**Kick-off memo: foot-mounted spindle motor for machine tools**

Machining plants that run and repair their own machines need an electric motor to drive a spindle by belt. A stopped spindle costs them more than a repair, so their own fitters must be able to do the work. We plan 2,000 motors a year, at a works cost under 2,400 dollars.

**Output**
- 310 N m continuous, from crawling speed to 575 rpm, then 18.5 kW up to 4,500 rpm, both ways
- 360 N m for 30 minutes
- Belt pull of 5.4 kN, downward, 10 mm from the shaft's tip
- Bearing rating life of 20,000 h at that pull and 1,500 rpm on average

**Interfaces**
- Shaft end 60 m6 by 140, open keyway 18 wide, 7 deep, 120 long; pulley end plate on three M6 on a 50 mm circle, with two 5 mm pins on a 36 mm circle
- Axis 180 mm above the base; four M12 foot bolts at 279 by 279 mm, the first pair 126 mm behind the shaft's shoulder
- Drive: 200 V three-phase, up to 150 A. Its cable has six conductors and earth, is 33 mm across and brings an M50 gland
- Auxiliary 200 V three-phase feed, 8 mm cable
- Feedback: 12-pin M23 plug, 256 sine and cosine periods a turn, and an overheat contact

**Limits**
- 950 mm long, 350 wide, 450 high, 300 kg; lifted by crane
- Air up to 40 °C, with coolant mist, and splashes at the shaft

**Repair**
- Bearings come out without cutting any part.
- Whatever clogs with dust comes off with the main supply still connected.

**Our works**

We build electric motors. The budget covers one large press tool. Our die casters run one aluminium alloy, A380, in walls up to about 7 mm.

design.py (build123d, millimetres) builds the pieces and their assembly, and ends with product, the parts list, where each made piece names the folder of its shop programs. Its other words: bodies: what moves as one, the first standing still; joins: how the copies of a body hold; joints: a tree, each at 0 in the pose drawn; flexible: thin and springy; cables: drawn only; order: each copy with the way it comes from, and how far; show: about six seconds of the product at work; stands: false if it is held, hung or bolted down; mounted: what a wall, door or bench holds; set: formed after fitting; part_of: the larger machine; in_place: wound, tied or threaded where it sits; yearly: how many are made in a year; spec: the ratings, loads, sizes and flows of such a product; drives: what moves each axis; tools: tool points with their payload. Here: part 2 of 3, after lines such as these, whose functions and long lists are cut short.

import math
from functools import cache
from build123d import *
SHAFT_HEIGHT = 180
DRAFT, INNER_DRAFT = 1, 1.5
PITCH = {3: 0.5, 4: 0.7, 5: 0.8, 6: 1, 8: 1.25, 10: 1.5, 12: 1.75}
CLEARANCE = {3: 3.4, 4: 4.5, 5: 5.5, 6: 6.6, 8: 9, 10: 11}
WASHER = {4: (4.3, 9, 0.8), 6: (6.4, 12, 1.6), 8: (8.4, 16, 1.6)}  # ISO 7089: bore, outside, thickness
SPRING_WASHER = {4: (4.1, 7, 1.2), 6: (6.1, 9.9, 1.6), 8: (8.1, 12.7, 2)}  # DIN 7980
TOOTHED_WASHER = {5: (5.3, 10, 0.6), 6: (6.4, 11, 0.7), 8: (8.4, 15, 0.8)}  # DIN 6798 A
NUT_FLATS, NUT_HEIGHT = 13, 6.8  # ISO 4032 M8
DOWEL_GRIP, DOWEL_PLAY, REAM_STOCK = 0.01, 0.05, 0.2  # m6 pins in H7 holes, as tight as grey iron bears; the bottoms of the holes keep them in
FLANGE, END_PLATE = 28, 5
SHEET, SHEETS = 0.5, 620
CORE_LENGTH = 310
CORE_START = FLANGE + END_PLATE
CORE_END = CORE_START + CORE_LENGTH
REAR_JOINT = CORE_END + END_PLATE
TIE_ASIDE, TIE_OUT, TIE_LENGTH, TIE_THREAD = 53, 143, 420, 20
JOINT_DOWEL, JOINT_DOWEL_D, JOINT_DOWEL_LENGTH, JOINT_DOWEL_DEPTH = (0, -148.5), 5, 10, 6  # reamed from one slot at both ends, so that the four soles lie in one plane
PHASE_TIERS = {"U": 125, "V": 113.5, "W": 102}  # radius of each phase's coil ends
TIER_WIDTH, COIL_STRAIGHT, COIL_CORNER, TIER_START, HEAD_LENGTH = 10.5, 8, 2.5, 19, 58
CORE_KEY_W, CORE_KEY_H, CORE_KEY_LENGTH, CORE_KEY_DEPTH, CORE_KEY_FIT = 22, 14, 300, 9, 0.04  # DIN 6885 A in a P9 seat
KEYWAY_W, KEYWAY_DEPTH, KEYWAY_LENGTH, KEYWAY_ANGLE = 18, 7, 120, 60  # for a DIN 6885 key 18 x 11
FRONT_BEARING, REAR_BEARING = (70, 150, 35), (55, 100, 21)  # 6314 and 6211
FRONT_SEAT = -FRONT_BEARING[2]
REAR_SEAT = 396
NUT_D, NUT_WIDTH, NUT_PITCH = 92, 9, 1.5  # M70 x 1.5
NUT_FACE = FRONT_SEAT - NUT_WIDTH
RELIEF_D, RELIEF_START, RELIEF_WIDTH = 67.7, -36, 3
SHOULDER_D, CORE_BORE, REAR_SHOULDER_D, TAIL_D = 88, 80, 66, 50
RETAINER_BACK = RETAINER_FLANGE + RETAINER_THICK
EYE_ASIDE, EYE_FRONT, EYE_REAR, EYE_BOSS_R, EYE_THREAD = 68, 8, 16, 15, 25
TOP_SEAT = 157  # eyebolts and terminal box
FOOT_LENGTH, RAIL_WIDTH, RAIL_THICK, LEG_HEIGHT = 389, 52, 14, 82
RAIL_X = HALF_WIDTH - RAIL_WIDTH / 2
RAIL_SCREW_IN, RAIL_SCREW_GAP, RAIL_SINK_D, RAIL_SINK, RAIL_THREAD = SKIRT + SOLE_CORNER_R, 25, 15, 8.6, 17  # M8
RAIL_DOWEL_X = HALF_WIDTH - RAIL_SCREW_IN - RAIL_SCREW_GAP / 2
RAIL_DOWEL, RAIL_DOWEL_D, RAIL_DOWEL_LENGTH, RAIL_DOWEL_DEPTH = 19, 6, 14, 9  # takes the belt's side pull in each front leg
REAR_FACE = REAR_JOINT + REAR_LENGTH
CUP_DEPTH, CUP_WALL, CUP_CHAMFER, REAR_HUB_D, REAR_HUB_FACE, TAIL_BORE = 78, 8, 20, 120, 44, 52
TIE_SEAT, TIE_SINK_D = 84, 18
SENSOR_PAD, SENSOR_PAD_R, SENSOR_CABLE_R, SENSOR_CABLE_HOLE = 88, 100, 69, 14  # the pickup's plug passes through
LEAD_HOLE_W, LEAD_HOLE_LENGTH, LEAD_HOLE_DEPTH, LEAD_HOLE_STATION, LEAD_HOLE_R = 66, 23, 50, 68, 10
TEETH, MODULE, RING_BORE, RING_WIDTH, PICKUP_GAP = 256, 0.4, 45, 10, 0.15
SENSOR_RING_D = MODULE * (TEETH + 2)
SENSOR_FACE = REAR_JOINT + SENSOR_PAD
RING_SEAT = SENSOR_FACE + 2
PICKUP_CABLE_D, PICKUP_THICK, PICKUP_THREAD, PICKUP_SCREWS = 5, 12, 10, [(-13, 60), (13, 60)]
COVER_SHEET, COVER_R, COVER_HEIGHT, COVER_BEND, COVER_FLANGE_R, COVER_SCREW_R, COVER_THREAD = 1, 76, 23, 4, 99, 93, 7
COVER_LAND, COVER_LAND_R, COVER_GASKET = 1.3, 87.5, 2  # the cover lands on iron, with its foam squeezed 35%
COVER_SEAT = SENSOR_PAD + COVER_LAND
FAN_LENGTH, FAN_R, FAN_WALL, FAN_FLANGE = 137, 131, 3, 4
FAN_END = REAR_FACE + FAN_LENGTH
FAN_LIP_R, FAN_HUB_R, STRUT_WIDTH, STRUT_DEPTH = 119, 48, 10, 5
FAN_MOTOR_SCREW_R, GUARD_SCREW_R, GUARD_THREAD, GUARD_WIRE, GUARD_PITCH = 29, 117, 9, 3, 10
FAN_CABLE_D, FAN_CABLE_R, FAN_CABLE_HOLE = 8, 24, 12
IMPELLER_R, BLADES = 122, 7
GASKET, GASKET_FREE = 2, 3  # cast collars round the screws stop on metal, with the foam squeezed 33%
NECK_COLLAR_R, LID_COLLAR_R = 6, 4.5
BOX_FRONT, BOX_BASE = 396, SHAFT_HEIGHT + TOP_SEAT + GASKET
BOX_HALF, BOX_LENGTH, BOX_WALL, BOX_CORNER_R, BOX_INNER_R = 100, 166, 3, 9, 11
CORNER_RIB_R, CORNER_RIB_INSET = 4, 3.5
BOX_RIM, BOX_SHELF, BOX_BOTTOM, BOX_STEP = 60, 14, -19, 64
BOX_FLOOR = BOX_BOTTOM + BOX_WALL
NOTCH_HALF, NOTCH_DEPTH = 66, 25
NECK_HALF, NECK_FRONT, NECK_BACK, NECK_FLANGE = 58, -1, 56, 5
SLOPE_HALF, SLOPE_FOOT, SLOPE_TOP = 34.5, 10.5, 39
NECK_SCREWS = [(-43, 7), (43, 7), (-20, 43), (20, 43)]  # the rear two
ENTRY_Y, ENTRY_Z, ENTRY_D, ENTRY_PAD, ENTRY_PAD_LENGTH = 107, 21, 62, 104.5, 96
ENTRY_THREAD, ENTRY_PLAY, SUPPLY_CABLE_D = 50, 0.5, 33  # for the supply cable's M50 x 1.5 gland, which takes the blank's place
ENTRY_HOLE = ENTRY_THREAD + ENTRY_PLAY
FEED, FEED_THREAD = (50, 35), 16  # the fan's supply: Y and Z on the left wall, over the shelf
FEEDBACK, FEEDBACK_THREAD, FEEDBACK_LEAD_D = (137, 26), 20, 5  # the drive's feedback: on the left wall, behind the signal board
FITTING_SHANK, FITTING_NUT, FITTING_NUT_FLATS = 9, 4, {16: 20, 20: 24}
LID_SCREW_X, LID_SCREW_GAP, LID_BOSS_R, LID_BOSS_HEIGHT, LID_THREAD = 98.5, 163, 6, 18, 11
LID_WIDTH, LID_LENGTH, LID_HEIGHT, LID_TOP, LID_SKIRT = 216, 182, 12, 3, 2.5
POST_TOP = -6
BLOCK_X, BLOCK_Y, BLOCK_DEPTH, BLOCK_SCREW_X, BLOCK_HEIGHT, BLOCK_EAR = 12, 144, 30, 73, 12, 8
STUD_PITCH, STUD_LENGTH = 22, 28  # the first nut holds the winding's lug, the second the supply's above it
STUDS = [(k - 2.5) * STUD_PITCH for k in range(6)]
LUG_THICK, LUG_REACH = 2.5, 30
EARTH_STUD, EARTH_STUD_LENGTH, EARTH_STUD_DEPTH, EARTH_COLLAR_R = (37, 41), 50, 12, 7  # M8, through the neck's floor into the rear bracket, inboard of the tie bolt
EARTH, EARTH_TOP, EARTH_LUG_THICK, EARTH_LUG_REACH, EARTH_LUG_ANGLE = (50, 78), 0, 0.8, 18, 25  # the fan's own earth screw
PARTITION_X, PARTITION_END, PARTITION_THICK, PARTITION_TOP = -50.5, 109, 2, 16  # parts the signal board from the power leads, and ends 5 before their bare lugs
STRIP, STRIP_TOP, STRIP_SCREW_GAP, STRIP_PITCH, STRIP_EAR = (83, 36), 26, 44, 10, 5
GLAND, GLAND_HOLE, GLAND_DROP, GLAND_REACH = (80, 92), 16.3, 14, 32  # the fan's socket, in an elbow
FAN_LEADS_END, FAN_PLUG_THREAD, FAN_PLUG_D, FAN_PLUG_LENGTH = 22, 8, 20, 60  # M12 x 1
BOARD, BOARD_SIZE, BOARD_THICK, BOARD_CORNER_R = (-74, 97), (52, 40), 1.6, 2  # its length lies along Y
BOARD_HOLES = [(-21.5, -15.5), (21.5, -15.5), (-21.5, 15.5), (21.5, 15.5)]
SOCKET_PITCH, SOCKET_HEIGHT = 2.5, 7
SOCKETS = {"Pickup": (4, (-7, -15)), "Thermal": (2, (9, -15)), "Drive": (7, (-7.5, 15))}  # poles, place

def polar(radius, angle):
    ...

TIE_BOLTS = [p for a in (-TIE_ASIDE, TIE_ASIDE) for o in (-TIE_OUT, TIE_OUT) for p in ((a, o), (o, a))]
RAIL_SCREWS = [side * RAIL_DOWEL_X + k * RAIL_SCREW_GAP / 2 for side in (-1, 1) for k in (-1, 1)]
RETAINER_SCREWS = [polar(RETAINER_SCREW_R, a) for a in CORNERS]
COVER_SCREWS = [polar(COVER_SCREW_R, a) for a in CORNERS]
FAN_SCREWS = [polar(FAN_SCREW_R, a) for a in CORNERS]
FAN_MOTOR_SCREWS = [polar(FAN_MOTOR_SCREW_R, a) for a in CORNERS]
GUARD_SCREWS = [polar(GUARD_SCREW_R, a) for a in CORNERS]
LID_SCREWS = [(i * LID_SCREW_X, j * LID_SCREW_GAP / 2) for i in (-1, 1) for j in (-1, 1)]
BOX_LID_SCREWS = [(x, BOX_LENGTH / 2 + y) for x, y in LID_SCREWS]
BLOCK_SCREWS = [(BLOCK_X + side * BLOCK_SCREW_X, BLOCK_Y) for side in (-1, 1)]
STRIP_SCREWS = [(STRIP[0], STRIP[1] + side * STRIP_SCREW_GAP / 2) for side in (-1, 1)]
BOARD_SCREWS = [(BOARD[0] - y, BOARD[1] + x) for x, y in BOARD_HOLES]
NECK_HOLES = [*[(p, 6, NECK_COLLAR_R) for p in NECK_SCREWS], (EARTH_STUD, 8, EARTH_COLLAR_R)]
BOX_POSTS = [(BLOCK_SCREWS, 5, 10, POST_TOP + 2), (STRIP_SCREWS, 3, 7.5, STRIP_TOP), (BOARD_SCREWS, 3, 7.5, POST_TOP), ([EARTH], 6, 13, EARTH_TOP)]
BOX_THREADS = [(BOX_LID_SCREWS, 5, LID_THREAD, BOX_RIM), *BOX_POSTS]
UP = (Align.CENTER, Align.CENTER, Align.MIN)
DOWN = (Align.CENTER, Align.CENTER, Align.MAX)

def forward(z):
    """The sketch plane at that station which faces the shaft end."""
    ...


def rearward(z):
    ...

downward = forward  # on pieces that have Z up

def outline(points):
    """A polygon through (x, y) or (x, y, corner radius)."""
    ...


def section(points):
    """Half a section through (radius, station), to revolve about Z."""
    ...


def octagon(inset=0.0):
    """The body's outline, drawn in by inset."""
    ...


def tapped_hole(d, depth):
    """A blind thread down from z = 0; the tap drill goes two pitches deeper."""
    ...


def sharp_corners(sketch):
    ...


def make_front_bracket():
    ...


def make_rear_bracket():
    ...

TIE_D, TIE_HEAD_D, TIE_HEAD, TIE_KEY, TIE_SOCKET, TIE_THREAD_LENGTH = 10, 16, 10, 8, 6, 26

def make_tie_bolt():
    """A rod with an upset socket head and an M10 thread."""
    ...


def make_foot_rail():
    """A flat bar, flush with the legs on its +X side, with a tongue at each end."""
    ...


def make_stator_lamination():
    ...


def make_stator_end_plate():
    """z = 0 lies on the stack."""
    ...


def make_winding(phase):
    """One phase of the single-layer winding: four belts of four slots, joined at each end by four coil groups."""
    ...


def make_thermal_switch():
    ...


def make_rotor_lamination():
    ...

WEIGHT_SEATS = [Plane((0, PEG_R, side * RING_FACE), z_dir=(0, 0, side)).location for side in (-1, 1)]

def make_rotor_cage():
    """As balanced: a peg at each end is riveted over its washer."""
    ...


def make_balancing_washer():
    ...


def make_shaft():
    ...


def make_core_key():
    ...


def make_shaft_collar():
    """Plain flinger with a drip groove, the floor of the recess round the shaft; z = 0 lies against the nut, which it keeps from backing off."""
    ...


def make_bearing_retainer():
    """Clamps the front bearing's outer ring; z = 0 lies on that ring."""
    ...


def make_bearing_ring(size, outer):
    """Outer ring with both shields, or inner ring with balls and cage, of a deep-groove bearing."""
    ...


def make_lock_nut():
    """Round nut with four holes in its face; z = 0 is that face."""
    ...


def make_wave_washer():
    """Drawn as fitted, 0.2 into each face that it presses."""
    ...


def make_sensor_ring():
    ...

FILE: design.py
def make_pickup():
    with BuildPart() as part:
        extrude(outline([(-18, 50), (18, 50), (18, 66, 2), (9, 72, 2), (-9, 72, 2), (-18, 66, 2)]), PICKUP_THICK)
        Hole(SENSOR_RING_D / 2 + PICKUP_GAP)
        with BuildSketch():
            with Locations(*PICKUP_SCREWS):
                SlotCenterToCenter(1, CLEARANCE[4], rotation=90)
        extrude(amount=PICKUP_THICK, mode=Mode.SUBTRACT)
    return part.part


def cover_faces(flange=COVER_FLANGE_R):
    """Inside and outside of the sensor cover as (radius, height), from the axis outward."""
    inside = [(0, COVER_HEIGHT - COVER_SHEET), (COVER_R - COVER_SHEET, COVER_HEIGHT - COVER_SHEET, COVER_BEND), (COVER_R - COVER_SHEET, 0, COVER_BEND + COVER_SHEET), (flange, 0)]
    outside = [(0, COVER_HEIGHT), (COVER_R, COVER_HEIGHT, COVER_BEND + COVER_SHEET), (COVER_R, COVER_SHEET, COVER_BEND), (flange, COVER_SHEET)]
    return inside, outside


def make_sensor_cover():
    inside, outside = cover_faces()
    with BuildPart() as part:
        revolve(section(inside + outside[::-1]), Axis.Z)
        with Locations(*COVER_SCREWS):
            Hole(CLEARANCE[4] / 2)
    return part.part


def make_sensor_gasket():
    """Drawn at its free thickness, inside the cover's land and its screws."""
    with BuildPart() as part:
        Cylinder(COVER_LAND_R - 0.5, COVER_GASKET, align=UP)
        Hole(COVER_R + COVER_BEND)
    return part.part


# ---------------------------------------------------------------- fan

def fan_room():
    """The inside of the fan housing, round its struts and bosses."""
    roof = FAN_LENGTH - FAN_WALL
    with BuildPart() as part:
        revolve(section([(0, 0), (FAN_R + 1, 0), (FAN_R - FAN_WALL, FAN_FLANGE, 4), (FAN_R - FAN_WALL - 2, roof, 3), (0, roof)]), Axis.Z)
        with BuildSketch(forward(roof)):
            with PolarLocations((FAN_HUB_R + FAN_R) / 2 - 2, 4, 45):
                Rectangle(FAN_R - FAN_HUB_R, 4)
        extrude(amount=STRUT_DEPTH, taper=3, mode=Mode.SUBTRACT)
        with BuildSketch(forward(roof)):
            with Locations(*GUARD_SCREWS):
                Circle(4.6)
        extrude(amount=GUARD_THREAD + 1, taper=3, mode=Mode.SUBTRACT)
    return part.part


@cache
def fan_casting():
    with BuildPart() as part:
        extrude(octagon(), FAN_FLANGE, taper=2)
        revolve(section([(0, 1), (FAN_R + 8, 1), (FAN_R + 8, FAN_FLANGE), (FAN_R, FAN_FLANGE, 4), (FAN_R - 2, FAN_LENGTH, 5), (0, FAN_LENGTH)]), Axis.Z)
        add(fan_room(), mode=Mode.SUBTRACT)
        # Air inlets between four struts, and the hub for the fan's motor
        with BuildSketch(forward(FAN_LENGTH)) as inlets:
            Circle(FAN_LIP_R)
            Circle(FAN_HUB_R, mode=Mode.SUBTRACT)
            with PolarLocations(FAN_LIP_R, 4, 45):
                Rectangle(2 * FAN_LIP_R, STRUT_WIDTH, mode=Mode.SUBTRACT)
            fillet(inlets.vertices(), 5)
            with Locations(*FAN_MOTOR_SCREWS):
                Circle(CLEARANCE[4] / 2 + 0.15)
            with Locations((0, FAN_CABLE_R)):
                Circle(FAN_CABLE_HOLE / 2)
        extrude(amount=FAN_WALL, taper=3, mode=Mode.SUBTRACT)
        with BuildSketch(forward(FAN_FLANGE)):
            with Locations(*FAN_SCREWS):
                Circle(CLEARANCE[6] / 2 + 0.2)
        extrude(amount=FAN_FLANGE, taper=3, mode=Mode.SUBTRACT)
    return part.part


def make_fan_housing():
    with BuildPart() as part:
        add(fan_casting())
        with Locations(rearward(FAN_LENGTH)), Locations(*GUARD_SCREWS):
            add(tapped_hole(4, GUARD_THREAD), mode=Mode.SUBTRACT)
    return part.part


def make_fan_motor():
    """The fan's fixed part; z = 0 is its mounting face."""
    with BuildPart() as part:
        revolve(section([(0, 0), (38, 0), (38, -20), (30, -20), (30, -62), (0, -62)]), Axis.Z)
        with Locations(*FAN_MOTOR_SCREWS):
            Hole(2, 10)
    return part.part


def make_fan_impeller():
    with BuildPart() as blade:
        for radius, chord, pitch in ((43, 40, 48), (82, 62, 34), (IMPELLER_R - 5, 76, 26)):
            with BuildSketch(Plane.YZ.offset(radius)):
                with Locations((0, -46)):
                    Rectangle(chord, 2, rotation=pitch)
        loft()
    with BuildPart() as part:
        revolve(section([(0, -62.05), (30.05, -62.05), (30.05, -22), (46, -22), (46, -70, 6), (0, -70)]), Axis.Z)
        with PolarLocations(0, BLADES):
            add(blade.part)
    return part.part


def make_fan_guard():
    with BuildPart() as part:
        with Locations((0, 0, GUARD_WIRE + 0.5)):
            for radius in range(FAN_HUB_R + 2, FAN_LIP_R - 5, GUARD_PITCH):
                Torus(radius, 1.25)
        with PolarLocations((FAN_HUB_R + GUARD_SCREW_R) / 2 - 2, 4, 45), Locations((0, 0, GUARD_WIRE / 2)):
            Cylinder(GUARD_WIRE / 2 - 0.1, GUARD_SCREW_R - FAN_HUB_R - 2, rotation=(0, 90, 0))
        with Locations(*GUARD_SCREWS):
            Cylinder(5, GUARD_WIRE, align=UP)
            Hole(CLEARANCE[4] / 2)
    return part.part


# ---------------------------------------------------------------- terminal box

def side_wall(side, y, z):
    """The outward plane at a place on the box's right (1) or left (-1) wall, which leans by its draft."""
    lean = math.tan(math.radians(INNER_DRAFT))
    return Plane((side * (BOX_HALF - (BOX_RIM - z) * lean), y, z), x_dir=(0, 1, 0), z_dir=(side, 0, -lean))


ENTRY_SEAT, FEED_SEAT, FEEDBACK_SEAT = side_wall(1, ENTRY_Y, ENTRY_Z), side_wall(-1, *FEED), side_wall(-1, *FEEDBACK)
ENTRY_SLIDE = Plane(ENTRY_SEAT.origin, z_dir=(1, 0, 0))
WALL_HOLES = [(FEED_SEAT, FEED_THREAD + ENTRY_PLAY), (FEEDBACK_SEAT, FEEDBACK_THREAD + ENTRY_PLAY)]


def box_notch():
    """The recess in the front wall over the neck's screws; it widens toward the rim."""
    with BuildPart() as part:
        with BuildSketch(downward(BOX_RIM)):
            with Locations((0, NOTCH_DEPTH)):
                RectangleRounded(2 * NOTCH_HALF, 2 * NOTCH_DEPTH, 3, align=(Align.CENTER, Align.MAX))
        extrude(amount=BOX_RIM - NECK_FLANGE, taper=INNER_DRAFT)
    return part.part


def box_step(grow):
    """What lies under the shelf in front of the deep part."""
    with BuildPart() as part:
        extrude(Plane.YZ * outline([(-10, BOX_SHELF + grow), (BOX_STEP + grow, BOX_SHELF + grow, 2 + grow), (BOX_STEP + grow + 1, BOX_BOTTOM - 1), (-10, BOX_BOTTOM - 1)]), 2 * BOX_HALF, both=True)
    return part.part


@cache
def box_room():
    """The inside of the box, round its posts."""
    with BuildPart() as part:
        with BuildSketch(downward(BOX_RIM)) as plan:
            with Locations((0, BOX_LENGTH / 2)):
                RectangleRounded(2 * (BOX_HALF - BOX_WALL), BOX_LENGTH - 2 * BOX_WALL, BOX_INNER_R)
            RectangleRounded(2 * (NOTCH_HALF + BOX_WALL), 2 * (NOTCH_DEPTH + BOX_WALL), 2 * BOX_WALL, mode=Mode.SUBTRACT)
            fillet(sharp_corners(plan.sketch_local), 4)
        extrude(amount=BOX_RIM - BOX_FLOOR, taper=INNER_DRAFT)
        add(box_step(BOX_WALL), mode=Mode.SUBTRACT)
        with BuildSketch(downward(BOX_SHELF + BOX_WALL)):
            with Locations((0, NECK_BACK - BOX_WALL)):
                RectangleRounded(2 * (NECK_HALF - BOX_WALL), NECK_BACK - NOTCH_DEPTH - 2 * BOX_WALL - 1.2, 3, align=(Align.CENTER, Align.MAX))
        extrude(amount=BOX_SHELF + BOX_WALL - NECK_FLANGE, taper=INNER_DRAFT)
        for places, thread, _, top in BOX_POSTS:
            foot = BOX_FLOOR if top < BOX_SHELF else BOX_SHELF + BOX_WALL
            with BuildSketch(rearward(foot)):
                with Locations(*places):
                    Circle(thread + 0.5)
            extrude(amount=top - foot, taper=3, mode=Mode.SUBTRACT)
        with BuildSketch(downward(PARTITION_TOP)):
            with Locations((-PARTITION_X, BOX_STEP + 1)):
                Rectangle(PARTITION_THICK, PARTITION_END - BOX_STEP - 1, align=(Align.CENTER, Align.MIN))
        extrude(amount=PARTITION_TOP - BOX_FLOOR, taper=-INNER_DRAFT, mode=Mode.SUBTRACT)
    return part.part


def box_passage():
    """The way for the leads up through the neck, under the hood."""
    with BuildPart() as part:
        for z, half, front, back in ((0, SLOPE_HALF - BOX_WALL, SLOPE_FOOT + 1, 35), (SLOPE_TOP - 1, SLOPE_HALF - BOX_WALL - 1.5, NOTCH_DEPTH + 4, 33.5)):
            with BuildSketch(rearward(z)):
                with Locations((0, front)):
                    RectangleRounded(2 * half, back - front, 1.5, align=(Align.CENTER, Align.MIN))
        loft()
    return part.part


def box_pins():
    """Cored leads for the drilled and tapped holes."""
    with BuildPart() as part:
        for place, thread, _ in NECK_HOLES:
            with Locations(rearward(NECK_FLANGE)), Locations(place):
                Cone(thread / 2 - 0.7, thread / 2 - 0.3, NECK_FLANGE + GASKET, align=DOWN)
        for places, thread, depth, top in BOX_THREADS:
            with Locations(rearward(top)), Locations(*places):
                Cone(0.25 * thread, 0.35 * thread, depth, align=DOWN)
    return part.part


def box_entry():
    """The stepped hole for the supply cable's gland, which a slide forms; the step lies parallel to the wall's inside, where the lock nut bears."""
    with BuildPart() as part:
        with Locations(ENTRY_SLIDE):
            Cone(ENTRY_D / 2 - 0.5, ENTRY_D / 2 + 0.1, 12)
        split(bisect_by=ENTRY_SEAT)
        with Locations(ENTRY_SLIDE):
            Cone(ENTRY_HOLE / 2 - 0.1, ENTRY_HOLE / 2 + 0.3, 12)
    return part.part


@cache
def box_casting():
    with BuildPart() as part:
        with BuildSketch(downward(BOX_RIM)):
            with Locations((0, BOX_LENGTH / 2)):
                RectangleRounded(2 * BOX_HALF, BOX_LENGTH, BOX_CORNER_R)
        extrude(amount=BOX_RIM - BOX_BOTTOM, taper=INNER_DRAFT)
        with BuildSketch(downward(BOX_RIM)):
            with Locations((-ENTRY_PAD, ENTRY_Y)):
                RectangleRounded(12, ENTRY_PAD_LENGTH, 3, align=(Align.MIN, Align.CENTER))
        extrude(amount=BOX_RIM - BOX_BOTTOM, taper=INNER_DRAFT)
        # A rib runs down each corner, under the boss for the lid's screw
        with BuildSketch(downward(BOX_RIM)):
            with Locations((0, BOX_LENGTH / 2)), GridLocations(2 * (BOX_HALF - CORNER_RIB_INSET), BOX_LENGTH - 2 * CORNER_RIB_INSET, 2, 2):
                Circle(CORNER_RIB_R)
        extrude(amount=BOX_RIM - BOX_BOTTOM, taper=INNER_DRAFT)
        add(box_step(0), mode=Mode.SUBTRACT)
        with BuildSketch(downward(BOX_RIM)):
            with Locations(*BOX_LID_SCREWS):
                Circle(LID_BOSS_R)
        extrude(amount=LID_BOSS_HEIGHT, taper=INNER_DRAFT)
        # Neck: flange, recess and the sloping hood over the leads
        with BuildSketch(downward(BOX_SHELF + 1)):
            with Locations((0, NECK_FRONT)):
                RectangleRounded(2 * NECK_HALF, NECK_BACK - NECK_FRONT, 4, align=(Align.CENTER, Align.MIN))
        extrude(amount=BOX_SHELF + 1, taper=INNER_DRAFT)
        with BuildSketch(downward(0)):
            for (x, y), _, collar in NECK_HOLES:
                with Locations((-x, y)):
                    Circle(collar)
        extrude(amount=GASKET, taper=3)
        add(box_notch(), mode=Mode.SUBTRACT)
        for z, half, front in ((NECK_FLANGE, SLOPE_HALF, SLOPE_FOOT), (SLOPE_TOP, SLOPE_HALF - 1.3, NOTCH_DEPTH + 1)):
            with BuildSketch(rearward(z)):
                with Locations((0, front)):
                    Rectangle(2 * half, NOTCH_DEPTH + 2 - front, align=(Align.CENTER, Align.MIN))
        loft()
        add(box_room(), mode=Mode.SUBTRACT)
        add(box_passage(), mode=Mode.SUBTRACT)
        add(box_pins(), mode=Mode.SUBTRACT)
        add(box_entry(), mode=Mode.SUBTRACT)
        with BuildSketch(rearward(BOX_BOTTOM)):
            with Locations(GLAND):
                Circle(GLAND_HOLE / 2 + 0.15)
        extrude(amount=BOX_WALL, taper=3, mode=Mode.SUBTRACT)
    return part.part


def make_terminal_box():
    with BuildPart() as part:
        add(box_casting())
        for place, thread, _ in NECK_HOLES:
            with Locations(place):
                Hole(CLEARANCE[thread] / 2, NECK_FLANGE + GASKET)
        for places, thread, depth, top in BOX_THREADS:
            with Locations(rearward(top)), Locations(*places):
                add(tapped_hole(thread, depth), mode=Mode.SUBTRACT)
        for seat, d in WALL_HOLES:
            with Locations(seat):
                Hole(d / 2, 2 * BOX_WALL)
    return part.part


def lid_room():
    with BuildPart() as part:
        with BuildSketch(rearward(LID_TOP - LID_HEIGHT)):
            RectangleRounded(LID_WIDTH - 2 * LID_SKIRT, LID_LENGTH - 2 * LID_SKIRT, 3.5)
        extrude(amount=LID_HEIGHT - LID_TOP, taper=3)
        fillet(part.edges().group_by(Axis.Z)[-1], 0.8)
        with BuildSketch(downward(0)):
            with Locations(*LID_SCREWS):
                Circle(LID_COLLAR_R)
        extrude(amount=GASKET, taper=3, mode=Mode.SUBTRACT)
    return part.part


def make_lid():
    """z = 0 lies on the gasket."""
    with BuildPart() as part:
        with BuildSketch(rearward(LID_TOP - LID_HEIGHT)):
            RectangleRounded(LID_WIDTH, LID_LENGTH, 6)
        extrude(amount=LID_HEIGHT, taper=2)
        fillet(part.edges().group_by(Axis.Z)[-1], 2)
        add(lid_room(), mode=Mode.SUBTRACT)
        with BuildSketch(downward(LID_TOP)):
            with Locations(*LID_SCREWS):
                Circle(CLEARANCE[5] / 2 + 0.25)
        extrude(amount=LID_TOP + GASKET, taper=3, mode=Mode.SUBTRACT)
    return part.part


def collar_notches(screws, radius):
    """Corner notches that clear the collars round screws given about a gasket's middle."""
    with BuildSketch() as sketch:
        with Locations(*[(x + math.copysign(15 - radius, x), y + math.copysign(15 - radius, y)) for x, y in screws]):
            RectangleRounded(30, 30, radius)
    return sketch.sketch


def make_lid_gasket():
    """A full sheet that lines the lid and seals either way round; drawn at its free thickness."""
    with BuildPart() as part:
        with BuildSketch():
            Rectangle(LID_WIDTH - 8, LID_LENGTH - 8)
            add(collar_notches(LID_SCREWS, LID_COLLAR_R), mode=Mode.SUBTRACT)
        extrude(amount=GASKET_FREE)
    return part.part


def make_neck_gasket():
    """Drawn at its free thickness; its opening is smaller than the bracket's, and keeps the leads off the iron's edge."""
    back = REAR_FACE - BOX_FRONT
    middle, opening = (NECK_FRONT + back) / 2, LEAD_HOLE_LENGTH - 3
    with BuildPart() as part:
        with BuildSketch():
            with Locations((0, middle)):
                RectangleRounded(2 * NECK_HALF, back - NECK_FRONT, 4)
                add(collar_notches([(x, y - middle) for x, y in NECK_SCREWS[:2]], NECK_COLLAR_R), mode=Mode.SUBTRACT)
            with Locations((0, REAR_JOINT + LEAD_HOLE_STATION - BOX_FRONT)):
                RectangleRounded(LEAD_HOLE_W - 2, opening, LEAD_HOLE_R - 1, mode=Mode.SUBTRACT)
            for place, _, collar in NECK_HOLES[2:]:
                with Locations(place):
                    Circle(collar, mode=Mode.SUBTRACT)
        extrude(amount=GASKET_FREE)
    return part.part


def make_entry_blank():
    """Shuts the entry until the supply's gland is fitted; cut out at its ring, it is the grommet for a cable in a fixed duct. z = 0 lies in the hole's step."""
    lip, waist = ENTRY_D / 2 - 0.5, ENTRY_HOLE / 2 + 0.5  # the hole squeezes its wall by a fifth
    with BuildPart() as part:
        revolve(section([(0, 1.5), (lip, 1.5), (lip, 0), (waist, 0), (waist, -4), (waist + 1.2, -4), (waist - 1, -7), (waist - 2.5, -7), (waist - 2.5, -0.5), (0, -0.5)]), Axis.Z)
        with BuildSketch(rearward(1.5)):
            Circle(SUPPLY_CABLE_D / 2 - 0.5)
            Circle(SUPPLY_CABLE_D / 2 - 1.5, mode=Mode.SUBTRACT)
            for angle in range(0, 180, 45):
                Rectangle(2 * waist - 4, 1, rotation=angle)
        extrude(amount=-0.5, mode=Mode.SUBTRACT)
    return part.part

def make_terminal_block():
    with BuildPart() as part:
        Box(2 * BLOCK_SCREW_X + 12, 16, BLOCK_EAR, align=UP)
        Box(6 * STUD_PITCH + 2, BLOCK_DEPTH, BLOCK_HEIGHT, align=UP)
        with Locations(rearward(BLOCK_HEIGHT)):
            with GridLocations(STUD_PITCH, 0, 7, 1):
                Box(2, BLOCK_DEPTH, STUD_LENGTH, align=UP)
            with GridLocations(STUD_PITCH, 0, 6, 1):
                Cylinder(4, STUD_LENGTH, align=UP)
        with GridLocations(2 * BLOCK_SCREW_X, 0, 2, 1):
            Hole(CLEARANCE[5] / 2)
    return part.part


def make_cable_lug():
    with BuildPart() as part:
        with BuildSketch():
            with Locations((0, 7.5)):
                RectangleRounded(15, 24, 4, align=(Align.CENTER, Align.MAX))
        extrude(amount=LUG_THICK)
        with BuildSketch(Plane.XZ.offset(LUG_REACH)):
            with Locations((0, 4)):
                Circle(5)
        extrude(amount=-14.5)
        Hole(4.2)
    return part.part


def make_earth_lug():
    with BuildPart() as part:
        with BuildSketch():
            Circle(6)
            Rectangle(EARTH_LUG_REACH - 8, 4, align=(Align.MIN, Align.CENTER))
        extrude(amount=EARTH_LUG_THICK)
        with BuildSketch(Plane.YZ.offset(EARTH_LUG_REACH)):
            with Locations((0, 2)):
                Circle(1.9)
        extrude(amount=-9)
        Hole(WASHER[6][0] / 2)
    return part.part


def make_cable_bush(hole, cable, length, flange):
    """Rubber, a little larger than its hole; z = 0 lies on the wall."""
    with BuildPart() as part:
        Cylinder(hole / 2 + 0.2, length, align=DOWN)
        if flange:
            Cylinder(hole / 2 + 2, flange, align=UP)
        Hole(cable / 2)
    return part.part


def make_fan_terminals():
    with BuildPart() as part:
        Box(STRIP_SCREW_GAP + 8, 18, STRIP_EAR, align=UP)
        Box(3 * STRIP_PITCH + 2, 18, 10, align=UP)
        with Locations(rearward(10)):
            with GridLocations(STRIP_PITCH, 0, 4, 1):
                Box(2, 18, 6, align=UP)
            with GridLocations(STRIP_PITCH, 0, 3, 1):
                Cylinder(3, 3, align=UP)
        with GridLocations(STRIP_SCREW_GAP, 0, 2, 1):
            Hole(CLEARANCE[3] / 2)
    return part.part


def make_fan_socket():
    """M12 power socket in an elbow M16 x 1.5; z = 0 lies against the box's underside."""
    with BuildPart() as part:
        Cylinder(8, 9, align=UP)
        Cylinder(10, GLAND_DROP + 9.5, align=DOWN)
        with Locations(Plane((0, 0, -GLAND_DROP), z_dir=(0, 1, 0))):
            Cylinder(9, GLAND_REACH, align=UP)
            Cylinder(4.1, FAN_LEADS_END, align=UP, mode=Mode.SUBTRACT)
        with Locations(Plane((0, GLAND_REACH, -GLAND_DROP), z_dir=(0, 1, 0))):
            Cylinder(6, FAN_PLUG_THREAD, align=DOWN, mode=Mode.SUBTRACT)
        Hole(5, GLAND_DROP + 5)
    return part.part


def make_fan_plug():
    """M12 power plug with its screw ring; z = 0 lies on the socket's mouth."""
    r, ring = FAN_PLUG_D / 2, 14
    with BuildPart() as part:
        revolve(section([(0, -FAN_PLUG_THREAD), (6, -FAN_PLUG_THREAD), (6, 0), (r, 0), (r, ring), (r - 1, ring), (r - 1, FAN_PLUG_LENGTH, 2), (0, FAN_PLUG_LENGTH)]), Axis.Z)
        with Locations(rearward(FAN_PLUG_LENGTH)):
            Hole(FAN_CABLE_D / 2, 12)
    return part.part


def make_feed_gland():
    """M16 x 1.5, shut by its dust disc until the fan's supply goes in; z = 0 lies against the wall."""
    flats, collar, cap_d, cap_start, length = 19, 3.5, 21, 5.5, 25
    with BuildPart() as part:
        r = FEED_THREAD / 2
        revolve(section([(0, -FITTING_SHANK), (r, -FITTING_SHANK), (r, cap_start), (cap_d / 2, cap_start), (cap_d / 2, length, 4), (0, length)]), Axis.Z)
        with BuildSketch():
            RegularPolygon(flats / 2, 6, major_radius=False)
        extrude(amount=collar)
        with Locations(forward(-FITTING_SHANK)):
            Hole(5, FITTING_SHANK + length - 3)
        with Locations(rearward(length)):
            Hole(5, 2)
    return part.part


def make_feedback_socket():
    """M23 x 1 receptacle, whose shell takes the screens of the drive's cable and of its own lead; z = 0 lies against the wall."""
    flats, collar, coupling_d, coupling_end, nose_d, mouth_d, mouth_depth, length = 25, 4, 23, 14, 20, 17, 12, 22
    with BuildPart() as part:
        with BuildSketch():
            RegularPolygon(flats / 2, 6, major_radius=False)
        extrude(amount=collar)
        Cylinder(FEEDBACK_THREAD / 2, FITTING_SHANK, align=DOWN)
        Cylinder(coupling_d / 2, coupling_end, align=UP)
        Cylinder(nose_d / 2, length, align=UP)
        # Keyed mouth with twelve pins
        with BuildSketch(rearward(length)):
            Circle(mouth_d / 2)
            with Locations((0, mouth_d / 2)):
                Rectangle(2, 2, mode=Mode.SUBTRACT)
        extrude(amount=-mouth_depth, mode=Mode.SUBTRACT)
        for radius, pins in ((5.5, 9), (2, 3)):
            with Locations(rearward(length - mouth_depth)), PolarLocations(radius, pins):
                Cylinder(0.5, mouth_depth / 2, align=UP)
    return part.part


def make_signal_board():
    with BuildPart() as part:
        with BuildSketch():
            RectangleRounded(*BOARD_SIZE, BOARD_CORNER_R)
            with Locations(*BOARD_HOLES):
                Circle(1.6, mode=Mode.SUBTRACT)
        extrude(amount=BOARD_THICK)
    return part.part


def make_socket(poles):
    """Keyed header of 2.5 pitch."""
    with BuildPart() as part:
        Box((poles + 1) * SOCKET_PITCH, 5.8, SOCKET_HEIGHT, align=UP)
        with Locations((0, 0, 2)):
            Box((poles + 1) * SOCKET_PITCH - 1.6, 4.2, SOCKET_HEIGHT, align=UP, mode=Mode.SUBTRACT)
            with Locations((0, 2.5, 0)):
                Box(1.2, 2, SOCKET_HEIGHT, align=UP, mode=Mode.SUBTRACT)
    return part.part


def make_plug(poles):
    """Keyed, and a little tight in its header."""
    with BuildPart() as part:
        Box((poles + 1) * SOCKET_PITCH - 1.6, 4.24, 8, align=UP)
        with Locations((0, 2.3, 0)):
            Box(1, 1, 8, align=UP)
    return part.part


# ---------------------------------------------------------------- standard fasteners

def make_cap_screw(d, length):
    head, key = {4: (7, 3), 5: (8.5, 4), 6: (10, 5), 8: (13, 6)}[d]
    with BuildPart() as part:
        revolve(section([(0, -length), (d / 2 - 0.5, -length), (d / 2, 0.5 - length), (d / 2, 0), (head / 2, 0), (head / 2, 0.9 * d), (head / 2 - 0.09 * d, d), (0, d)]), Axis.Z)
        with BuildSketch(rearward(d)):
            RegularPolygon(key / 2, 6, major_radius=False)
        extrude(amount=-0.55 * d, mode=Mode.SUBTRACT)
    return part.part


def make_pan_screw(d, length):
    head, height = {3: (5.6, 2.4), 4: (8, 3.1), 5: (9.5, 3.7)}[d]
    with BuildPart() as part:
        revolve(section([(0, -length), (d / 2, -length), (d / 2, 0), (head / 2, 0), (head / 2, height, 0.55 * height), (0, height)]), Axis.Z)
        with BuildSketch(rearward(height)):
            Rectangle(d, 0.2 * d)
            Rectangle(0.2 * d, d)
        extrude(amount=-0.5 * height, mode=Mode.SUBTRACT)
    return part.part


def make_earth_stud():
    with BuildPart() as part:
        Cylinder(4, EARTH_STUD_LENGTH, align=DOWN)
        chamfer(part.edges().sort_by(Axis.Z)[0], 0.6)
    return part.part


def make_nut(d, flats, height):
    with BuildPart() as part:
        with BuildSketch():
            RegularPolygon(flats / 2, 6, major_radius=False)
            Circle(d / 2, mode=Mode.SUBTRACT)
        extrude(amount=height)
    return part.part


def make_washer(d):
    bore, outside, thick = WASHER[d]
    with BuildPart() as part:
        Cylinder(outside / 2, thick, align=UP)
        Hole(bore / 2)
    return part.part


def make_spring_washer(d):
    """Drawn pressed flat."""
    bore, outside, thick = SPRING_WASHER[d]
    with BuildPart() as part:
        revolve(section([(bore / 2, 0), (outside / 2, 0), (outside / 2, thick), (bore / 2, thick)]), Axis.Z, 350)
    return part.part


def make_toothed_washer(d):
    """Drawn pressed flat."""
    bore, outside, thick = TOOTHED_WASHER[d]
    with BuildPart() as part:
        with BuildSketch():
            Circle(outside / 2)
            Circle(bore / 2, mode=Mode.SUBTRACT)
            with PolarLocations(outside / 2, 12):
                Rectangle(2.4, 0.5, mode=Mode.SUBTRACT)
        extrude(amount=thick)
    return part.part


def make_dowel(d, length):
    with BuildPart() as part:
        Cylinder((d + DOWEL_GRIP) / 2, length, align=UP)
        chamfer(part.edges().filter_by(GeomType.CIRCLE), 0.4)
    return part.part


EYEBOLT_SHANK = 18


def make_eyebolt():
    """M12 swivel eye, drawn in one with its screw: ring 54 outside and 30 inside on a foot of 30."""
    with BuildPart() as part:
        revolve(section([(0, -EYEBOLT_SHANK), (6, -EYEBOLT_SHANK), (6, 0), (15, 0), (15, 6, 2), (8, 12), (0, 12)]), Axis.Z)
        with Locations((0, 0, 28)):
            Torus(21, 6, rotation=(90, 0, 0))
    return part.part


# ---------------------------------------------------------------- assembly

MOTOR = Location(Plane((0, 0, SHAFT_HEIGHT), x_dir=(-1, 0, 0), z_dir=(0, 1, 0)))
BOX = Pos(0, BOX_FRONT, BOX_BASE)
LID = BOX * Pos(0, BOX_LENGTH / 2, BOX_RIM + GASKET)
BLOCK_BASE = POST_TOP + 2
STUD_FOOT = BLOCK_BASE + BLOCK_HEIGHT
BOARD_TOP = POST_TOP + BOARD_THICK
SWITCH_ANGLE = 58
FAN_MOUNT = FAN_END - FAN_WALL
COVER_TOP = REAR_JOINT + COVER_SEAT + COVER_SHEET
PICKUP_TOP = SENSOR_FACE + PICKUP_THICK
FLAT_THICK, SPRING_THICK, TOOTHED_THICK = ({d: size[2] for d, size in table.items()} for table in (WASHER, SPRING_WASHER, TOOTHED_WASHER))
ON_BOARD = BOX * Pos(*BOARD, POST_TOP) * Rot(0, 0, 90)
BOND_NUT = NECK_FLANGE + TOOTHED_THICK[8]
FAN_EARTH = EARTH_TOP + TOOTHED_THICK[6]
PHASE_STUDS = [(BLOCK_X + x, BLOCK_Y) for x in STUDS]
# Where the supply's seven lugs go: on the first nut of each phase stud, and on the earth stud's second nut
SUPPLY_SEATS = [*[(*p, STUD_FOOT + LUG_THICK + FLAT_THICK[8] + NUT_HEIGHT) for p in PHASE_STUDS], (*EARTH_STUD, BOND_NUT + 2 * NUT_HEIGHT)]


def fixed(station, x=0.0, y=0.0):
    return MOTOR * Pos(x, y, station)


def turning(station):
    return MOTOR * Rot(0, 0, 90 - KEYWAY_ANGLE) * Pos(0, 0, station)


if __name__ == "__main__":
    stator_lamination, rotor_lamination = make_stator_lamination(), make_rotor_lamination()
    end_plate, rail, eyebolt, lug = make_stator_end_plate(), make_foot_rail(), make_eyebolt(), make_cable_lug()
    tie_bolt, rail_screw, m6_screw = make_tie_bolt(), make_cap_screw(8, 20), make_cap_screw(6, 16)
    m6_long_screw, pickup_screw, block_screw = make_cap_screw(6, 20), make_cap_screw(4, 20), make_cap_screw(5, 16)
    m4_screw, lid_screw, strip_screw, board_screw = make_pan_screw(4, 10), make_pan_screw(5, 14), make_pan_screw(3, 10), make_pan_screw(3, 8)
    m4_washer, m6_washer, m8_washer = make_washer(4), make_washer(6), make_washer(8)
    m5_toothed, m6_toothed, m8_toothed = make_toothed_washer(5), make_toothed_washer(6), make_toothed_washer(8)
    m4_spring, m6_spring, m8_spring = make_spring_washer(4), make_spring_washer(6), make_spring_washer(8)
    cover_screw, stud_nut = make_pan_screw(4, 8), make_nut(8, NUT_FLATS, NUT_HEIGHT)
    gland_nut, feedback_nut = (make_nut(d, FITTING_NUT_FLATS[d], FITTING_NUT) for d in (FEED_THREAD, FEEDBACK_THREAD))
    joint_dowel, rail_dowel, balancing_washer = make_dowel(JOINT_DOWEL_D, JOINT_DOWEL_LENGTH), make_dowel(RAIL_DOWEL_D, RAIL_DOWEL_LENGTH), make_balancing_washer()

    assembly = Compound(children=[
        fixed(CORE_START) * Rot(0, 180, 0) * end_plate,  # Stator end plate-1
        *[fixed(CORE_START + k * SHEET) * stator_lamination for k in range(SHEETS)],  # Stator lamination
        fixed(CORE_END) * end_plate,  # Stator end plate-2
        fixed(CORE_START + CORE_LENGTH / 2) * make_winding("U"),  # Stator winding U-1
        fixed(CORE_START + CORE_LENGTH / 2) * make_winding("V"),  # Stator winding V-1
        fixed(CORE_START + CORE_LENGTH / 2) * make_winding("W"),  # Stator winding W-1
        fixed(CORE_END + HEAD_LENGTH, *polar(PHASE_TIERS["V"], SWITCH_ANGLE)) * Rot(0, 0, SWITCH_ANGLE) * make_thermal_switch(),  # Thermal switch-1
        turning(0) * make_shaft(),  # Shaft-1
        turning(CORE_START + CORE_LENGTH / 2) * Pos(0, CORE_BORE / 2 - CORE_KEY_DEPTH, 0) * make_core_key(),  # Core key-1
        *[turning(CORE_START + k * SHEET) * rotor_lamination for k in range(SHEETS)],  # Rotor lamination
        turning(CORE_START + CORE_LENGTH / 2) * make_rotor_cage(),  # Rotor cage-1
        *[turning(CORE_START + CORE_LENGTH / 2) * seat * balancing_washer for seat in WEIGHT_SEATS],  # Balancing washer
        fixed(0) * make_front_bracket(),  # Front bracket-1
        fixed(FLANGE - JOINT_DOWEL_DEPTH, *JOINT_DOWEL) * joint_dowel,  # Joint dowel-1
        fixed(REAR_JOINT + JOINT_DOWEL_DEPTH - JOINT_DOWEL_LENGTH, *JOINT_DOWEL) * joint_dowel,  # Joint dowel-2
        fixed(FRONT_SEAT) * make_bearing_ring(FRONT_BEARING, outer=True),  # Front bearing outer ring-1
        turning(FRONT_SEAT) * make_bearing_ring(FRONT_BEARING, outer=False),  # Front bearing inner ring-1
        fixed(0) * make_bearing_retainer(),  # Bearing retainer-1
        *[fixed(RETAINER_BACK, *p) * m6_spring for p in RETAINER_SCREWS],  # Retainer spring washer
        *[fixed(RETAINER_BACK + SPRING_THICK[6], *p) * m6_long_screw for p in RETAINER_SCREWS],  # Retainer screw
        turning(NUT_FACE) * make_lock_nut(),  # Lock nut-1
        turning(NUT_FACE) * make_shaft_collar(),  # Shaft collar-1
        fixed(REAR_SEAT) * make_bearing_ring(REAR_BEARING, outer=True),  # Rear bearing outer ring-1
        turning(REAR_SEAT) * make_bearing_ring(REAR_BEARING, outer=False),  # Rear bearing inner ring-1
        fixed(REAR_SEAT + REAR_BEARING[2]) * make_wave_washer(),  # Wave washer-1
        fixed(REAR_JOINT) * make_rear_bracket(),  # Rear bracket-1
        *[fixed(REAR_JOINT + TIE_SEAT, *p) * tie_bolt for p in TIE_BOLTS],  # Tie bolt
        Pos(RAIL_X, FOOT_LENGTH / 2, 0) * rail,  # Foot rail-1
        Pos(-RAIL_X, FOOT_LENGTH / 2, 0) * Rot(0, 0, 180) * rail,  # Foot rail-2
        *[Pos(side * RAIL_DOWEL_X, RAIL_DOWEL, RAIL_THICK + RAIL_DOWEL_DEPTH - RAIL_DOWEL_LENGTH) * rail_dowel for side in (-1, 1)],  # Rail dowel
        *[Pos(x, y, RAIL_SINK) * Rot(180, 0, 0) * rail_screw for x in RAIL_SCREWS for y in (RAIL_SCREW_IN, FOOT_LENGTH - RAIL_SCREW_IN)],  # Rail screw
        turning(RING_SEAT) * make_sensor_ring(),  # Sensor ring-1
        fixed(SENSOR_FACE) * make_pickup(),  # Pickup-1
        fixed(SENSOR_FACE, 0, SENSOR_CABLE_R) * make_cable_bush(SENSOR_CABLE_HOLE, PICKUP_CABLE_D, SENSOR_PAD - CUP_DEPTH, 0),  # Pickup cable bush-1
        *[fixed(PICKUP_TOP, *p) * m4_washer for p in PICKUP_SCREWS],  # Pickup washer
        *[fixed(PICKUP_TOP + FLAT_THICK[4], *p) * m4_spring for p in PICKUP_SCREWS],  # Pickup spring washer
        *[fixed(PICKUP_TOP + FLAT_THICK[4] + SPRING_THICK[4], *p) * pickup_screw for p in PICKUP_SCREWS],  # Pickup screw
        fixed(SENSOR_FACE) * make_sensor_gasket(),  # Sensor gasket-1
        fixed(REAR_JOINT + COVER_SEAT) * make_sensor_cover(),  # Sensor cover-1
        *[fixed(COVER_TOP, *p) * m4_spring for p in COVER_SCREWS],  # Cover spring washer
        *[fixed(COVER_TOP + SPRING_THICK[4], *p) * cover_screw for p in COVER_SCREWS],  # Cover screw
        fixed(REAR_FACE) * make_fan_housing(),  # Fan housing-1
        fixed(FAN_MOUNT) * make_fan_motor(),  # Fan motor-1
        fixed(FAN_MOUNT) * make_fan_impeller(),  # Fan impeller-1
        fixed(FAN_END, 0, FAN_CABLE_R) * make_cable_bush(FAN_CABLE_HOLE, FAN_CABLE_D, FAN_WALL, 2),  # Fan cable bush-1
        *[fixed(FAN_END, *p) * m4_spring for p in FAN_MOTOR_SCREWS],  # Fan motor spring washer
        *[fixed(FAN_END + SPRING_THICK[4], *p) * m4_screw for p in FAN_MOTOR_SCREWS],  # Fan motor screw
        fixed(FAN_END) * make_fan_guard(),  # Fan guard-1
        *[fixed(FAN_END + GUARD_WIRE, *p) * m4_spring for p in GUARD_SCREWS],  # Guard spring washer
        *[fixed(FAN_END + GUARD_WIRE + SPRING_THICK[4], *p) * m4_screw for p in GUARD_SCREWS],  # Guard screw
        *[fixed(REAR_FACE + FAN_FLANGE, *p) * m6_spring for p in FAN_SCREWS],  # Fan housing spring washer
        *[fixed(REAR_FACE + FAN_FLANGE + SPRING_THICK[6], *p) * m6_screw for p in FAN_SCREWS],  # Fan housing screw
        BOX * Pos(0, 0, -GASKET) * make_neck_gasket(),  # Neck gasket-1
        BOX * make_terminal_box(),  # Terminal box-1
        *[BOX * Pos(*p, NECK_FLANGE) * m6_toothed for p in NECK_SCREWS],  # Neck washer
        *[BOX * Pos(*p, NECK_FLANGE + TOOTHED_THICK[6]) * m6_spring for p in NECK_SCREWS],  # Neck spring washer
        *[BOX * Pos(*p, NECK_FLANGE + TOOTHED_THICK[6] + SPRING_THICK[6]) * m6_long_screw for p in NECK_SCREWS],  # Neck screw
        BOX * Pos(*EARTH_STUD, EARTH_STUD_LENGTH - EARTH_STUD_DEPTH - GASKET) * make_earth_stud(),  # Earth stud-1
        BOX * Pos(*EARTH_STUD, NECK_FLANGE) * m8_toothed,  # Earth stud washer-1
        *[BOX * Pos(*EARTH_STUD, BOND_NUT + k * NUT_HEIGHT) * stud_nut for k in range(2)],  # Earth stud nut
        BOX * ENTRY_SEAT.location * make_entry_blank(),  # Entry blank-1
        BOX * Pos(*GLAND, BOX_BOTTOM) * make_fan_socket(),  # Fan socket-1
        BOX * Pos(GLAND[0], GLAND[1] + GLAND_REACH, BOX_BOTTOM - GLAND_DROP) * Rot(-90, 0, 0) * make_fan_plug(),  # Fan plug-1
        BOX * Pos(*GLAND, BOX_FLOOR) * gland_nut,  # Gland nut-1
        BOX * FEED_SEAT.location * make_feed_gland(),  # Feed gland-1
        BOX * FEED_SEAT.offset(-BOX_WALL - FITTING_NUT).location * gland_nut,  # Gland nut-2
        BOX * FEEDBACK_SEAT.location * make_feedback_socket(),  # Feedback socket-1
        BOX * FEEDBACK_SEAT.offset(-BOX_WALL - FITTING_NUT).location * feedback_nut,  # Feedback nut-1
        BOX * Pos(BLOCK_X, BLOCK_Y, BLOCK_BASE) * make_terminal_block(),  # Terminal block-1
        *[BOX * Pos(*p, BLOCK_BASE + BLOCK_EAR) * block_screw for p in BLOCK_SCREWS],  # Block screw
        *[BOX * Pos(*p, STUD_FOOT) * lug for p in PHASE_STUDS],  # Cable lug
        *[BOX * Pos(*p, STUD_FOOT + LUG_THICK) * m8_washer for p in PHASE_STUDS],  # Stud washer
        *[BOX * Pos(*p, STUD_FOOT + LUG_THICK + FLAT_THICK[8]) * stud_nut for p in PHASE_STUDS],  # Stud nut
        *[BOX * Pos(x, y, z) * m8_washer for x, y, z in SUPPLY_SEATS],  # Supply washer
        *[BOX * Pos(x, y, z + FLAT_THICK[8]) * m8_spring for x, y, z in SUPPLY_SEATS],  # Stud spring washer
        *[BOX * Pos(x, y, z + FLAT_THICK[8] + SPRING_THICK[8]) * stud_nut for x, y, z in SUPPLY_SEATS],  # Supply nut
        BOX * Pos(*EARTH, EARTH_TOP) * m6_toothed,  # Earth toothed washer-1
        BOX * Pos(*EARTH, FAN_EARTH) * Rot(0, 0, EARTH_LUG_ANGLE) * make_earth_lug(),  # Earth lug-1
        BOX * Pos(*EARTH, FAN_EARTH + EARTH_LUG_THICK) * m6_washer,  # Earth washer-1
        BOX * Pos(*EARTH, FAN_EARTH + EARTH_LUG_THICK + FLAT_THICK[6]) * m6_spring,  # Earth spring washer-1
        BOX * Pos(*EARTH, FAN_EARTH + EARTH_LUG_THICK + FLAT_THICK[6] + SPRING_THICK[6]) * m6_screw,  # Earth screw-1
        BOX * Pos(*STRIP, STRIP_TOP) * Rot(0, 0, 90) * make_fan_terminals(),  # Fan terminals-1
        *[BOX * Pos(*p, STRIP_TOP + STRIP_EAR) * strip_screw for p in STRIP_SCREWS],  # Strip screw
        ON_BOARD * make_signal_board(),  # Signal board-1
        *[BOX * Pos(*p, BOARD_TOP) * board_screw for p in BOARD_SCREWS],  # Board screw
        ON_BOARD * Pos(*SOCKETS["Pickup"][1], BOARD_THICK) * make_socket(SOCKETS["Pickup"][0]),  # Pickup socket-1
        ON_BOARD * Pos(*SOCKETS["Thermal"][1], BOARD_THICK) * make_socket(SOCKETS["Thermal"][0]),  # Thermal socket-1
        ON_BOARD * Pos(*SOCKETS["Drive"][1], BOARD_THICK) * make_socket(SOCKETS["Drive"][0]),  # Drive socket-1
        ON_BOARD * Pos(*SOCKETS["Pickup"][1], BOARD_THICK + 2) * make_plug(SOCKETS["Pickup"][0]),  # Pickup plug-1
        ON_BOARD * Pos(*SOCKETS["Thermal"][1], BOARD_THICK + 2) * make_plug(SOCKETS["Thermal"][0]),  # Thermal plug-1
        ON_BOARD * Pos(*SOCKETS["Drive"][1], BOARD_THICK + 2) * make_plug(SOCKETS["Drive"][0]),  # Drive plug-1
        LID * Pos(0, 0, -GASKET) * make_lid_gasket(),  # Lid gasket-1
        LID * make_lid(),  # Lid-1
        *[LID * Pos(*p, LID_TOP) * m5_toothed for p in LID_SCREWS],  # Lid washer
        *[LID * Pos(*p, LID_TOP + TOOTHED_THICK[5]) * lid_screw for p in LID_SCREWS],  # Lid screw
        Pos(EYE_ASIDE, EYE_FRONT, SHAFT_HEIGHT + TOP_SEAT) * Rot(0, 0, -69) * eyebolt,  # Eyebolt-1
        Pos(-EYE_ASIDE, REAR_JOINT + EYE_REAR, SHAFT_HEIGHT + TOP_SEAT) * Rot(0, 0, -69) * eyebolt,  # Eyebolt-2
    ])


def copies(name, count):
    return [f"{name}-{k + 1}" for k in range(count)]


def thread(d, start, end, male=False, pitch=None):
    return {"male": male, "d": d, "pitch": pitch or PITCH[d], "from": list(start), "to": list(end)}


def in_box(x, y, z):
    return [x, BOX_FRONT + y, BOX_BASE + z]


def route(d, finish, *stations):
    """A cable on the frame through (point, direction) pairs."""
    return {"d": d, "finish": finish, "through": [["frame", list(point), list(way)] for point, way in stations]}


def put(names, way, travel):
    return {"put": [names] if isinstance(names, str) else names, "from": way, "travel": travel}


def through_wall(fitting, nut, seat):
    """The fitting goes in from outside; its nut comes down inside the box and onto its thread."""
    return [put(fitting, list(seat.z_dir), 20), {"put": [nut], "path": [list(seat.z_dir * -FITTING_SHANK), [0, 0, BOX_RIM]]}]


FRONT, REAR, ABOVE, BELOW, LEFT = [0, -1, 0], [0, 1, 0], [0, 0, 1], [0, 0, -1], [-1, 0, 0]
STATOR_SHEETS, ROTOR_SHEETS = copies("Stator lamination", SHEETS), copies("Rotor lamination", SHEETS)
STATOR_STACK = ["Stator end plate-1", *STATOR_SHEETS, "Stator end plate-2"]
WINDINGS = ["Stator winding U-1", "Stator winding V-1", "Stator winding W-1"]
HEAD_END = CORE_END + HEAD_LENGTH
LEAD_X, LEAD_Y, LEAD_PITCH, LEAD_LEVEL = -17, 416, 8.2, 27


def phase_lead(k):
    """U1, U2, V1, V2, W1, W2: from the rear winding head through the neck to a lug."""
    x, radius = LEAD_X + k * LEAD_PITCH, list(PHASE_TIERS.values())[k // 2]
    stud = PHASE_STUDS[k][0]
    splay = stud - x
    return route(8, ("red rubber", "white rubber", "black rubber")[k // 2],
                 ([x, HEAD_END, SHAFT_HEIGHT + math.sqrt(radius**2 - x**2)], [0, (radius - 80) / 30, 1]), ([x, LEAD_Y, BOX_BASE - 4], ABOVE),
                 (in_box(x + splay / 30, 50, LEAD_LEVEL), [splay / 140, 1, 0]), (in_box(stud, BLOCK_Y - LUG_REACH, STUD_FOOT + 4), REAR))


def plug_place(name):
    along, across = SOCKETS[name][1]
    return BOARD[0] - across, BOARD[1] + along


def to_plug(name, x, level):
    """From the lead opening over the shelf, away from the power leads, and down into a plug on the signal board."""
    px, py = plug_place(name)
    return [([x, LEAD_Y + 4, BOX_BASE], ABOVE), (in_box(x - 6, 42, level - 4), [-0.5, 0.75, 0.45]), (in_box(px, py - 20, level), [-0.25, 0.95, -0.1]), (in_box(px, py, BOARD_TOP + 10), BELOW)]


def feedback_lead():
    """From the back of the feedback socket round to the front, away from the studs, and down into the drive plug behind the partition."""
    px, py = plug_place("Drive")
    (x, y, z), bend = FEEDBACK_SEAT.offset(-FITTING_SHANK).origin, 3 * FEEDBACK_LEAD_D + 1
    return route(FEEDBACK_LEAD_D, "grey rubber", (in_box(x, y, z), -FEEDBACK_SEAT.z_dir), (in_box(x + bend, y - bend, z), FRONT),
                 (in_box(px + 10, py + 18, z), [-0.5, -0.9, 0]), (in_box(px, py, BOARD_TOP + 10), BELOW))


def fan_core(colour, dx, dy, *onward):
    """One lead of the fan's socket, from its contacts round the elbow and into the box."""
    x, y, level = GLAND[0] + dx, GLAND[1], BOX_BOTTOM - GLAND_DROP
    return route(2.5, f"{colour} rubber", (in_box(x, y + FAN_LEADS_END, level + dy), FRONT), (in_box(x, y + 9, level + dy), FRONT), (in_box(x, y + dy, level + 9), ABOVE),
                 (in_box(x, y + dy, BOX_BOTTOM + 9), ABOVE), *onward)


def to_strip(k):
    """Along the floor under the cable entry, up the step, over the shelf, and down onto a terminal."""
    y, x, level = STRIP[1] + (k - 1) * STRIP_PITCH, STRIP[0] + 3 * (k - 1), STRIP_TOP + 26
    return [(in_box(x, GLAND[1] - 10, 0), FRONT), (in_box(x, BOX_STEP + 8, 10), ABOVE), (in_box(x, BOX_STEP + 8, level - 10), ABOVE),
            (in_box(x, BOX_STEP - 2, level), FRONT), (in_box(x, y + 11, level), FRONT), (in_box(STRIP[0], y, STRIP_TOP + 13), BELOW)]


CORE_ASIDE = 1.3
EARTH_X, EARTH_Y = (a + b for a, b in zip(EARTH, polar(EARTH_LUG_REACH, EARTH_LUG_ANGLE)))
SWITCH_X, SWITCH_Z = polar(PHASE_TIERS["V"], 180 - SWITCH_ANGLE - 4.5)
GLAND_LEVEL = BOX_BASE + BOX_BOTTOM - GLAND_DROP
PLUG_END = BOX_FRONT + GLAND[1] + GLAND_REACH + FAN_PLUG_LENGTH
# 48 turns a phase. Delta: 18.5 kW at 575 rpm on 120 V and 120 A, and a pull-out power of 23 kW at 4500 rpm on 200 V. Star, the low range: 13 kW at 400 rpm on 150 V and 70 A
WIRE = "class H enamelled copper wire 1.25, 8 coils of 6 turns of 11 wires in aramid slot liners with wedges, laced and varnished: 200 V 70 A"
FAN = "outer-rotor fan motor with axial impeller 250, ball bearings, 3-phase 200 V 90 W 2800 rpm, with thermal protector"
FOAM = {"material": "foam", "finish": "black rubber"}  # closed-cell nitrile sponge


def spring_washer(d):
    return {"bought": f"spring washer DIN 7980 for M{d}", "material": "spring steel", "finish": "zinc steel", "grams": {4: 0.2, 6: 0.6, 8: 1.1}[d]}


def toothed_washer(d, finish):
    """Its teeth cut through paint."""
    return {"bought": f"serrated lock washer DIN 6798 A for M{d}", "material": "spring steel", "finish": finish, "grams": {5: 0.3, 6: 0.4, 8: 0.8}[d]}


product = {
    "name": "Foot-mounted AC spindle motor, 18.5 kW",
    "yearly": 2000,
    "part_of": "machine tool",
    "stands": False,
    "mounted": ["Foot rail-1", "Foot rail-2"],
    "pieces": {
        "Stator end plate": {"folder": "stator_end_plate", "material": "mild steel S235", "finish": "black paint"},
        "Stator lamination": {"folder": "stator_lamination", "material": "electrical steel M400-50A", "finish": "black paint"},
        "Stator winding U": {"bought": WIRE, "material": "copper", "finish": "copper", "grams": 7000},
        "Stator winding V": {"bought": WIRE, "material": "copper", "finish": "copper", "grams": 6700},
        "Stator winding W": {"bought": WIRE, "material": "copper", "finish": "copper", "grams": 6400},
        "Thermal switch": {"bought": "bimetal winding thermostat 170 C, normally closed, 24 V 1 A", "material": "steel", "finish": "steel", "grams": 3},
        "Shaft": {"folder": "shaft", "material": "steel C45", "finish": "polished steel",
                  "threads": [thread(FRONT_BEARING[0], (0, 0, NUT_FACE), (0, 0, RELIEF_START), True, NUT_PITCH)]},
        "Core key": {"bought": "parallel key DIN 6885 A 22 x 14 x 300", "material": "steel", "finish": "steel", "grams": 713},
        "Rotor lamination": {"folder": "rotor_lamination", "material": "electrical steel M400-50A", "finish": "steel"},
        "Rotor cage": {"folder": "rotor_cage", "material": "aluminium A380", "finish": "aluminium", "set": True},
        "Balancing washer": {"bought": "thick washer DIN 7349 for M8", "material": "steel", "finish": "zinc steel", "grams": 9.1},
        "Front bracket": {"folder": "front_bracket", "material": "cast iron", "finish": "black paint"},
        "Joint dowel": {"bought": "ISO2338 5x10"},
        "Front bearing outer ring": {"bought": "ball bearing 6314-2Z C3 S0, 70 x 150 x 35, greased with high-temperature polyurea", "material": "steel", "finish": "steel", "grams": 1330},
        "Front bearing inner ring": {"bought": "ball bearing 6314-2Z C3 S0, 70 x 150 x 35, greased with high-temperature polyurea", "material": "steel", "finish": "steel", "grams": 1220},
        "Bearing retainer": {"folder": "bearing_retainer", "material": "steel C45", "finish": "blackened steel"},
        "Retainer spring washer": spring_washer(6),
        "Retainer screw": {"bought": "ISO4762 M6x20"},

        "Lock nut": {"folder": "lock_nut", "material": "steel C45", "finish": "blackened steel",
                     "threads": [thread(FRONT_BEARING[0], (0, 0, 0), (0, 0, NUT_WIDTH), pitch=NUT_PITCH)]},
        "Shaft collar": {"folder": "shaft_collar", "material": "steel C45", "finish": "blackened steel"},
        "Rear bearing outer ring": {"bought": "ball bearing 6211-2Z C3 S0, 55 x 100 x 21, greased with high-temperature polyurea", "material": "steel", "finish": "steel", "grams": 320},
        "Rear bearing inner ring": {"bought": "ball bearing 6211-2Z C3 S0, 55 x 100 x 21, greased with high-temperature polyurea", "material": "steel", "finish": "steel", "grams": 290},
        "Wave washer": {"bought": "wave spring washer for a bearing of 100, 87 x 99 x 0.6, 6 waves, free height 4.6, 330 N at 3", "material": "spring steel", "finish": "blackened steel", "grams": 8, "flexible": True},
        "Rear bracket": {"folder": "rear_bracket", "material": "cast iron", "finish": "black paint"},
        "Tie bolt": {"folder": "tie_bolt", "material": "alloy steel 42CrMo4", "finish": "blackened steel",
                     "threads": [thread(10, (0, 0, -TIE_LENGTH), (0, 0, TIE_THREAD_LENGTH - TIE_LENGTH), True)]},
        "Foot rail": {"folder": "foot_rail", "material": "mild steel S235", "finish": "black paint"},
        "Rail dowel": {"bought": "ISO2338 6x14"},
        "Rail screw": {"bought": "ISO4762 M8x20"},  # set with thread-locking compound, as are the lock nut and the block, strip and board screws; it is not listed as a join
        "Sensor ring": {"folder": "sensor_ring", "material": "steel C45", "finish": "steel"},
        "Pickup": {"bought": "magnetoresistive gear-tooth sensor for module 0.4, sine and cosine, 5 V 20 mA", "material": "plastic", "finish": "black plastic", "grams": 25},
        "Pickup cable bush": {"bought": "split rubber cable bush for a hole of 14 and a cable of 5", "material": "rubber", "finish": "black rubber", "grams": 2},
        "Pickup washer": {"bought": "ISO7089 M4"},
        "Pickup spring washer": spring_washer(4),
